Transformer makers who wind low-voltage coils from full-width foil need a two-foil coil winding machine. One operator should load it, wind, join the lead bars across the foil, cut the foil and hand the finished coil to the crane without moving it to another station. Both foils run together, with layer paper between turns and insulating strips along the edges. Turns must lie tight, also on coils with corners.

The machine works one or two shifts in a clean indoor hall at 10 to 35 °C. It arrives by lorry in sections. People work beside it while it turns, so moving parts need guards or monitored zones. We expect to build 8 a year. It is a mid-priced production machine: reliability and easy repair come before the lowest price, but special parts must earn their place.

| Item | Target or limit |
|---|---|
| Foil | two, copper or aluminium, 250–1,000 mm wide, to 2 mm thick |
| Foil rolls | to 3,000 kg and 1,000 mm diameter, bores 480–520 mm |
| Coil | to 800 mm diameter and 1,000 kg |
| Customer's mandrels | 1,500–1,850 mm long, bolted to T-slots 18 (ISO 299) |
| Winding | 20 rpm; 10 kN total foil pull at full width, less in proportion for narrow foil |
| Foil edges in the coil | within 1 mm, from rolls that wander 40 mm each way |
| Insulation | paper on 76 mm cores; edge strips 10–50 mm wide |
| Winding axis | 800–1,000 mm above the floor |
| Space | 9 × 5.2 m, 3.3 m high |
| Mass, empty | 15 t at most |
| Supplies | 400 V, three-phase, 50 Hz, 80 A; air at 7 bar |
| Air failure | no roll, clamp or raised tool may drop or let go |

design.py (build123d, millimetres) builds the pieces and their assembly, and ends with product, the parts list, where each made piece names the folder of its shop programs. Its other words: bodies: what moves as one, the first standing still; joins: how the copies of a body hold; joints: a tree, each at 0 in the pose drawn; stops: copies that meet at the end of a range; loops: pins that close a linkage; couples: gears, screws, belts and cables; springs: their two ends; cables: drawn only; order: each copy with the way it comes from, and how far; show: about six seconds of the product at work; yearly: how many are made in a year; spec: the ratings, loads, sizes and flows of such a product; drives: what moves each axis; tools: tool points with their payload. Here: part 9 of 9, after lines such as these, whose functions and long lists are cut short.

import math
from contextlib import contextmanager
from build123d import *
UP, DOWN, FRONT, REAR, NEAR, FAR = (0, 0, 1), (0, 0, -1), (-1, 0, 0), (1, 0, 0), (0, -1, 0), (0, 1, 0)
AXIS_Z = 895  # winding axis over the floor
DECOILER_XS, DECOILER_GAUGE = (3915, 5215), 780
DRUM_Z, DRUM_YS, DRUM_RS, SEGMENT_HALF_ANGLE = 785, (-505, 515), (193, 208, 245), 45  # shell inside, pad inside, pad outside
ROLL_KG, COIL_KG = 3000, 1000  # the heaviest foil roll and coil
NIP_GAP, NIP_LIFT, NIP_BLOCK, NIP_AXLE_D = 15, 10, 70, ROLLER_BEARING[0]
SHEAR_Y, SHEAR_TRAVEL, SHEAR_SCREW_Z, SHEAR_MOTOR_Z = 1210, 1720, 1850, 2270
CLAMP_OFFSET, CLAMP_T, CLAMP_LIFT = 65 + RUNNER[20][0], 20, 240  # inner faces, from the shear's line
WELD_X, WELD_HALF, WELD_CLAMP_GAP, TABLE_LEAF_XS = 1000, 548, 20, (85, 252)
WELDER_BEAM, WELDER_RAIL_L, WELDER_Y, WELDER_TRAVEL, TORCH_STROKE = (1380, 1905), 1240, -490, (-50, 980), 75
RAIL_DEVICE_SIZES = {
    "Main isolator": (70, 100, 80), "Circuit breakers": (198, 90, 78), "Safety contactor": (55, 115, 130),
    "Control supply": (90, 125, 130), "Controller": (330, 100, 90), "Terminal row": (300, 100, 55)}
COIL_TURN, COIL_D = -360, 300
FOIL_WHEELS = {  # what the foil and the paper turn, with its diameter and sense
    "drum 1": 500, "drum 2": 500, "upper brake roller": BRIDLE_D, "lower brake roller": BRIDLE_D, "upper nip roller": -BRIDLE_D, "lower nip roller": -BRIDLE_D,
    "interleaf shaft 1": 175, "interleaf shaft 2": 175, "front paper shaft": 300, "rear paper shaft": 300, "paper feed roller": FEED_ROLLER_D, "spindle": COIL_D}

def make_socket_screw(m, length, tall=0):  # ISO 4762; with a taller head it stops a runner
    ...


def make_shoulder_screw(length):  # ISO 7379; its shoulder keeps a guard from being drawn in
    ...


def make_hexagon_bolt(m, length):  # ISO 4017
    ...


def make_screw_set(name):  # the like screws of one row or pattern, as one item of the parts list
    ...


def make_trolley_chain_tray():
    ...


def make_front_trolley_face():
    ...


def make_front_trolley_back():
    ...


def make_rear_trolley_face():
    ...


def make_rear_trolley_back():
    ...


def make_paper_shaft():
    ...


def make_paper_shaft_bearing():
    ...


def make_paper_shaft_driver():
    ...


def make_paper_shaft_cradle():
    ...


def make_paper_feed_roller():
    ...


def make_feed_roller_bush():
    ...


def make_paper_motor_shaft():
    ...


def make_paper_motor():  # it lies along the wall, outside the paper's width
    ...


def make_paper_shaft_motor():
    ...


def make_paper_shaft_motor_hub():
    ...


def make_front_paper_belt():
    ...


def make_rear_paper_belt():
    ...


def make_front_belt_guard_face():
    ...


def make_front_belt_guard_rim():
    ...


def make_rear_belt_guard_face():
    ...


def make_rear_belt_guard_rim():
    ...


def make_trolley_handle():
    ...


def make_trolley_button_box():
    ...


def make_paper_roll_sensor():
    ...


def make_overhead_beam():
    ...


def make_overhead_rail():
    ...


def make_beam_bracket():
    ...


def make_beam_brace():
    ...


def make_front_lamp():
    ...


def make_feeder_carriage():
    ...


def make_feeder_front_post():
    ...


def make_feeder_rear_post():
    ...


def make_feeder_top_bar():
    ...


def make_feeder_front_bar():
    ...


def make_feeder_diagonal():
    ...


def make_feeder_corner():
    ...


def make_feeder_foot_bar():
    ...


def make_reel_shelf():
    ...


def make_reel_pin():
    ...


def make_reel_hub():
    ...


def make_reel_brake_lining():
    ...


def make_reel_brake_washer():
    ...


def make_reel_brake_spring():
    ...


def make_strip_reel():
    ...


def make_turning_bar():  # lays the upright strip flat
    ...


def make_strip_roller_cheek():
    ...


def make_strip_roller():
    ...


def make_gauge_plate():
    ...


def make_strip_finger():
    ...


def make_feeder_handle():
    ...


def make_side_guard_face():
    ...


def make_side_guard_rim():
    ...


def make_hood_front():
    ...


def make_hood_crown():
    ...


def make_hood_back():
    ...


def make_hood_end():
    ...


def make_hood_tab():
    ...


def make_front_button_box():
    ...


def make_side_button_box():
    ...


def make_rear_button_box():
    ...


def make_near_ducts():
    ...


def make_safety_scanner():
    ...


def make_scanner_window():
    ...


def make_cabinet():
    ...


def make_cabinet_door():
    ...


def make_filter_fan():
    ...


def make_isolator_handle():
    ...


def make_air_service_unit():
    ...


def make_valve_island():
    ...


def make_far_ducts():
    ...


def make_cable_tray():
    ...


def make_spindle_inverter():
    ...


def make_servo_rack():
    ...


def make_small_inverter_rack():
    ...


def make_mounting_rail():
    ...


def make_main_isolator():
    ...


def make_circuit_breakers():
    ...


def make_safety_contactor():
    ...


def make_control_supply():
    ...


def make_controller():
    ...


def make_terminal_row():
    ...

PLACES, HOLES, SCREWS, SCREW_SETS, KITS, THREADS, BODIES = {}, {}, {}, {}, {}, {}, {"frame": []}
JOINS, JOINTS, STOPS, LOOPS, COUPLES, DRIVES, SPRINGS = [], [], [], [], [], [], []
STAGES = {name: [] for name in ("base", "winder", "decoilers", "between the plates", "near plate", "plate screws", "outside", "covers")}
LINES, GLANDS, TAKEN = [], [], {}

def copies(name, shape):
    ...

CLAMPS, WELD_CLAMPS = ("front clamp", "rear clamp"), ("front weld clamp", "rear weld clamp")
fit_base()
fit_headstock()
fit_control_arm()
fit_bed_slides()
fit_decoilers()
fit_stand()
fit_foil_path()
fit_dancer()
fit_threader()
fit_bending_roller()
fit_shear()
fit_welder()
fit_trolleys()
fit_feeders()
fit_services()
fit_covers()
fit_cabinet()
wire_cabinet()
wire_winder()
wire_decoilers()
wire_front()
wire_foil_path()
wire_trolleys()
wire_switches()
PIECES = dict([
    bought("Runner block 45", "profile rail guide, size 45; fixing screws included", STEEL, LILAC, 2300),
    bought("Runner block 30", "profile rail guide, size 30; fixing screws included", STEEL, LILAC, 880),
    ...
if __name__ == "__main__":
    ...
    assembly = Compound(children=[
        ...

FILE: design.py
        *copies("Trolley chain tray", make_trolley_chain_tray()),  # Trolley chain tray
        *copies("Front trolley face", make_front_trolley_face()),  # Front trolley face
        *copies("Front trolley back", make_front_trolley_back()),  # Front trolley back
        *copies("Rear trolley face", make_rear_trolley_face()),  # Rear trolley face
        *copies("Rear trolley back", make_rear_trolley_back()),  # Rear trolley back
        *copies("Paper shaft", make_paper_shaft()),  # Paper shaft
        *copies("Paper shaft bearing", make_paper_shaft_bearing()),  # Paper shaft bearing
        *copies("Paper shaft driver", make_paper_shaft_driver()),  # Paper shaft driver
        *copies("Paper shaft cradle", make_paper_shaft_cradle()),  # Paper shaft cradle
        *copies("Paper feed roller", make_paper_feed_roller()),  # Paper feed roller
        *copies("Feed roller bush", make_feed_roller_bush()),  # Feed roller bush
        *copies("Paper motor", make_paper_motor()),  # Paper motor
        *copies("Paper motor shaft", make_paper_motor_shaft()),  # Paper motor shaft
        *copies("Paper shaft motor", make_paper_shaft_motor()),  # Paper shaft motor
        *copies("Paper shaft motor hub", make_paper_shaft_motor_hub()),  # Paper shaft motor hub
        *copies("Front paper belt", make_front_paper_belt()),  # Front paper belt
        *copies("Rear paper belt", make_rear_paper_belt()),  # Rear paper belt
        *copies("Front belt guard face", make_front_belt_guard_face()),  # Front belt guard face
        *copies("Front belt guard rim", make_front_belt_guard_rim()),  # Front belt guard rim
        *copies("Rear belt guard face", make_rear_belt_guard_face()),  # Rear belt guard face
        *copies("Rear belt guard rim", make_rear_belt_guard_rim()),  # Rear belt guard rim
        *copies("Trolley handle", make_trolley_handle()),  # Trolley handle
        *copies("Trolley button box", make_trolley_button_box()),  # Trolley button box
        *copies("Paper roll sensor", make_paper_roll_sensor()),  # Paper roll sensor
        *copies("Overhead beam", make_overhead_beam()),  # Overhead beam
        *copies("Overhead rail", make_overhead_rail()),  # Overhead rail
        *copies("Beam bracket", make_beam_bracket()),  # Beam bracket
        *copies("Beam brace", make_beam_brace()),  # Beam brace
        *copies("Front lamp", make_front_lamp()),  # Front lamp
        *copies("Feeder carriage", make_feeder_carriage()),  # Feeder carriage
        *copies("Feeder front post", make_feeder_front_post()),  # Feeder front post
        *copies("Feeder rear post", make_feeder_rear_post()),  # Feeder rear post
        *copies("Feeder top bar", make_feeder_top_bar()),  # Feeder top bar
        *copies("Feeder front bar", make_feeder_front_bar()),  # Feeder front bar
        *copies("Feeder diagonal", make_feeder_diagonal()),  # Feeder diagonal
        *copies("Feeder corner", make_feeder_corner()),  # Feeder corner
        *copies("Feeder foot bar", make_feeder_foot_bar()),  # Feeder foot bar
        *copies("Reel shelf", make_reel_shelf()),  # Reel shelf
        *copies("Reel pin", make_reel_pin()),  # Reel pin
        *copies("Reel hub", make_reel_hub()),  # Reel hub
        *copies("Reel brake lining", make_reel_brake_lining()),  # Reel brake lining
        *copies("Reel brake washer", make_reel_brake_washer()),  # Reel brake washer
        *copies("Reel brake spring", make_reel_brake_spring()),  # Reel brake spring
        *copies("Strip reel", make_strip_reel()),  # Strip reel
        *copies("Turning bar", make_turning_bar()),  # Turning bar
        *copies("Strip roller cheek", make_strip_roller_cheek()),  # Strip roller cheek
        *copies("Strip roller", make_strip_roller()),  # Strip roller
        *copies("Gauge plate", make_gauge_plate()),  # Gauge plate
        *copies("Strip finger", make_strip_finger()),  # Strip finger
        *copies("Feeder handle", make_feeder_handle()),  # Feeder handle
        *copies("Side guard face", make_side_guard_face()),  # Side guard face
        *copies("Side guard rim", make_side_guard_rim()),  # Side guard rim
        *copies("Hood front", make_hood_front()),  # Hood front
        *copies("Hood crown", make_hood_crown()),  # Hood crown
        *copies("Hood back", make_hood_back()),  # Hood back
        *copies("Hood end", make_hood_end()),  # Hood end
        *copies("Hood tab", make_hood_tab()),  # Hood tab
        *copies("Front button box", make_front_button_box()),  # Front button box
        *copies("Side button box", make_side_button_box()),  # Side button box
        *copies("Rear button box", make_rear_button_box()),  # Rear button box
        *copies("Safety scanner", make_safety_scanner()),  # Safety scanner
        *copies("Scanner window", make_scanner_window()),  # Scanner window
        *copies("Cabinet", make_cabinet()),  # Cabinet
        *copies("Cabinet door", make_cabinet_door()),  # Cabinet door
        *copies("Filter fan", make_filter_fan()),  # Filter fan
        *copies("Isolator handle", make_isolator_handle()),  # Isolator handle
        *copies("Air service unit", make_air_service_unit()),  # Air service unit
        *copies("Valve island", make_valve_island()),  # Valve island
        *copies("Near ducts", make_near_ducts()),  # Near ducts
        *copies("Far ducts", make_far_ducts()),  # Far ducts
        *copies("Cable tray", make_cable_tray()),  # Cable tray
        *copies("Spindle inverter", make_spindle_inverter()),  # Spindle inverter
        *copies("Servo rack", make_servo_rack()),  # Servo rack
        *copies("Small inverter rack", make_small_inverter_rack()),  # Small inverter rack
        *copies("Mounting rail", make_mounting_rail()),  # Mounting rail
        *copies("Main isolator", make_main_isolator()),  # Main isolator
        *copies("Circuit breakers", make_circuit_breakers()),  # Circuit breakers
        *copies("Safety contactor", make_safety_contactor()),  # Safety contactor
        *copies("Control supply", make_control_supply()),  # Control supply
        *copies("Controller", make_controller()),  # Controller
        *copies("Terminal row", make_terminal_row()),  # Terminal row
        *copies("Shoulder screw 45", make_shoulder_screw(45)),  # Shoulder screw 45
        *copies("Shoulder screw 80", make_shoulder_screw(80)),  # Shoulder screw 80
        *copies("Shoulder screw 120", make_shoulder_screw(120)),  # Shoulder screw 120
        *copies("Socket screw M16x50", make_socket_screw(16, 50)),  # Socket screw M16x50
        *copies("Hexagon bolt M16x90", make_hexagon_bolt(16, 90)),  # Hexagon bolt M16x90
        *copies("Socket screw M6x20", make_socket_screw(6, 20)),  # Socket screw M6x20
        *copies("Socket screw M6x30", make_socket_screw(6, 30)),  # Socket screw M6x30
        *copies("Socket screw M5x16", make_socket_screw(5, 16)),  # Socket screw M5x16
        *copies("Socket screw M10x30", make_socket_screw(10, 30)),  # Socket screw M10x30
        *copies("Socket screw M8x80", make_socket_screw(8, 80)),  # Socket screw M8x80
        *copies("Socket screw M8x40", make_socket_screw(8, 40)),  # Socket screw M8x40
        *copies("Socket screw M12x35", make_socket_screw(12, 35)),  # Socket screw M12x35
        *copies("Socket screw M8x20", make_socket_screw(8, 20)),  # Socket screw M8x20
        *copies("Runner 45 screws M10x30", make_screw_set("Runner 45 screws M10x30")),  # Runner 45 screws M10x30
        *copies("Segment screws M12x30", make_screw_set("Segment screws M12x30")),  # Segment screws M12x30
        *copies("Runner 20 screws M5x12", make_screw_set("Runner 20 screws M5x12")),  # Runner 20 screws M5x12
        *copies("Runner 30 screws M8x20", make_screw_set("Runner 30 screws M8x20")),  # Runner 30 screws M8x20
        *copies("Profile screws M5x50", make_screw_set("Profile screws M5x50")),  # Profile screws M5x50
    ])

product = {
    "name": "Foil winding machine for transformer coils",
    "yearly": 8,
    "pieces": PIECES,
    "bodies": BODIES,
    "joins": JOINS,
    "joints": JOINTS,
    "stops": STOPS,
    "loops": LOOPS,
    "couples": COUPLES,
    "drives": DRIVES,
    "springs": SPRINGS,
    "tools": [
        {"on": "Faceplate-1", "at": [0, 0, AXIS_Z], "payload_kg": COIL_KG},
        *[{"on": f"Drum shaft-{n}", "at": [x, 0, DRUM_Z], "payload_kg": ROLL_KG} for n, x in enumerate(DECOILER_XS, 1)]],
    # Supplies: mains 400 V, three phases, 80 A, to the terminal row and isolator; 24 V, 20 A, from the control supply; shop air, 6 bar behind the service unit;
    # welding current to 630 A, argon and water from a source that stands apart, at the sockets on the cabinet.
    # The isolator feeds the two contactors in series, and these a breaker for each drive: spindle inverter 63 A, servo rack 50 A, small inverter rack 16 A.
    # The control supply's breaker is fed ahead of the contactors.
    # Spindle inverter: main gear motor (SPINDLE_POWER, FEEDBACK).
    # Servo rack: drums, decoiler shifts, welder traverse and paper drives (SERVO_POWER, FEEDBACK); brake rollers (BRIDLE_POWER, FEEDBACK).
    # Small inverter rack: interleaf, threading, jack and shear motors (MOTOR). Each brake is fed through its motor's cable.
    # Controller: panel, button boxes, stop buttons, three scanners, switches, encoders and valve island (CONTROL, SIGNAL). Stops and scanners drop both contactors.
    # Upper valves (HOSE): two foil clamps, two nips, cleaner, front weld clamp, torch lift, dancer with the clamps' brakes, rear weld clamp.
    # Lower valves (HOSE): two pressing arms, brakes of the press slides and of the trolleys, and each decoiler's draw cylinder and hold-down arm.
    "cables": [line.cable() for line in LINES],
    "order": [step for steps in STAGES.values() for step in steps],
    "show": [
        {"move": {**dict.fromkeys(WELD_CLAMPS, WELD_CLAMP_GAP), **dict.fromkeys(CLAMPS, CLAMP_LIFT), "torch lift": TORCH_STROKE, "upper nip": -NIP_GAP, "lower nip": -NIP_GAP,
                  "drum 1 expansion": 16, "drum 2 expansion": 16, "near feeder": 1500, "far feeder": 1200, "tailstock slide": 350}, "seconds": 1},
        {"move": {"welder traverse": WELDER_TRAVEL[1]}, "seconds": 1},
        {"move": {**dict.fromkeys(WELD_CLAMPS, 0), "torch lift": 0, "bending roller lift": 150, "press arm 1": 30, "press arm 2": 30}, "seconds": 0.7},
        {"move": {**{name: round(COIL_TURN * COIL_D / d) for name, d in FOIL_WHEELS.items()}, "decoiler 1 shift": -30, "decoiler 2 shift": 30}, "seconds": 2.5, "steady": True},
        {"move": dict.fromkeys(CLAMPS, 0), "seconds": 0.5},
        {"move": {"shear": SHEAR_TRAVEL}, "seconds": 1.3}],
    "spec": {
        "grams": 13000000,
        "volts": 400, "amps": 80, "hz": 50, "watts": 45000, "ka": 10, "watts_lost": 1200, "cooling": "AF", "ip": "IP54",
        "mates": [["Mounting rail-1", "DIN rail"], ["Mounting rail-2", "DIN rail"], *[[name + "-1", "DIN foot"] for name in RAIL_DEVICE_SIZES]],
        "loads": [{"on": f"Drum shaft-{n}", "newtons": round(9.81 * ROLL_KG), "way": DOWN, "at": [x, 0, DRUM_Z]} for n, x in enumerate(DECOILER_XS, 1)]},
}
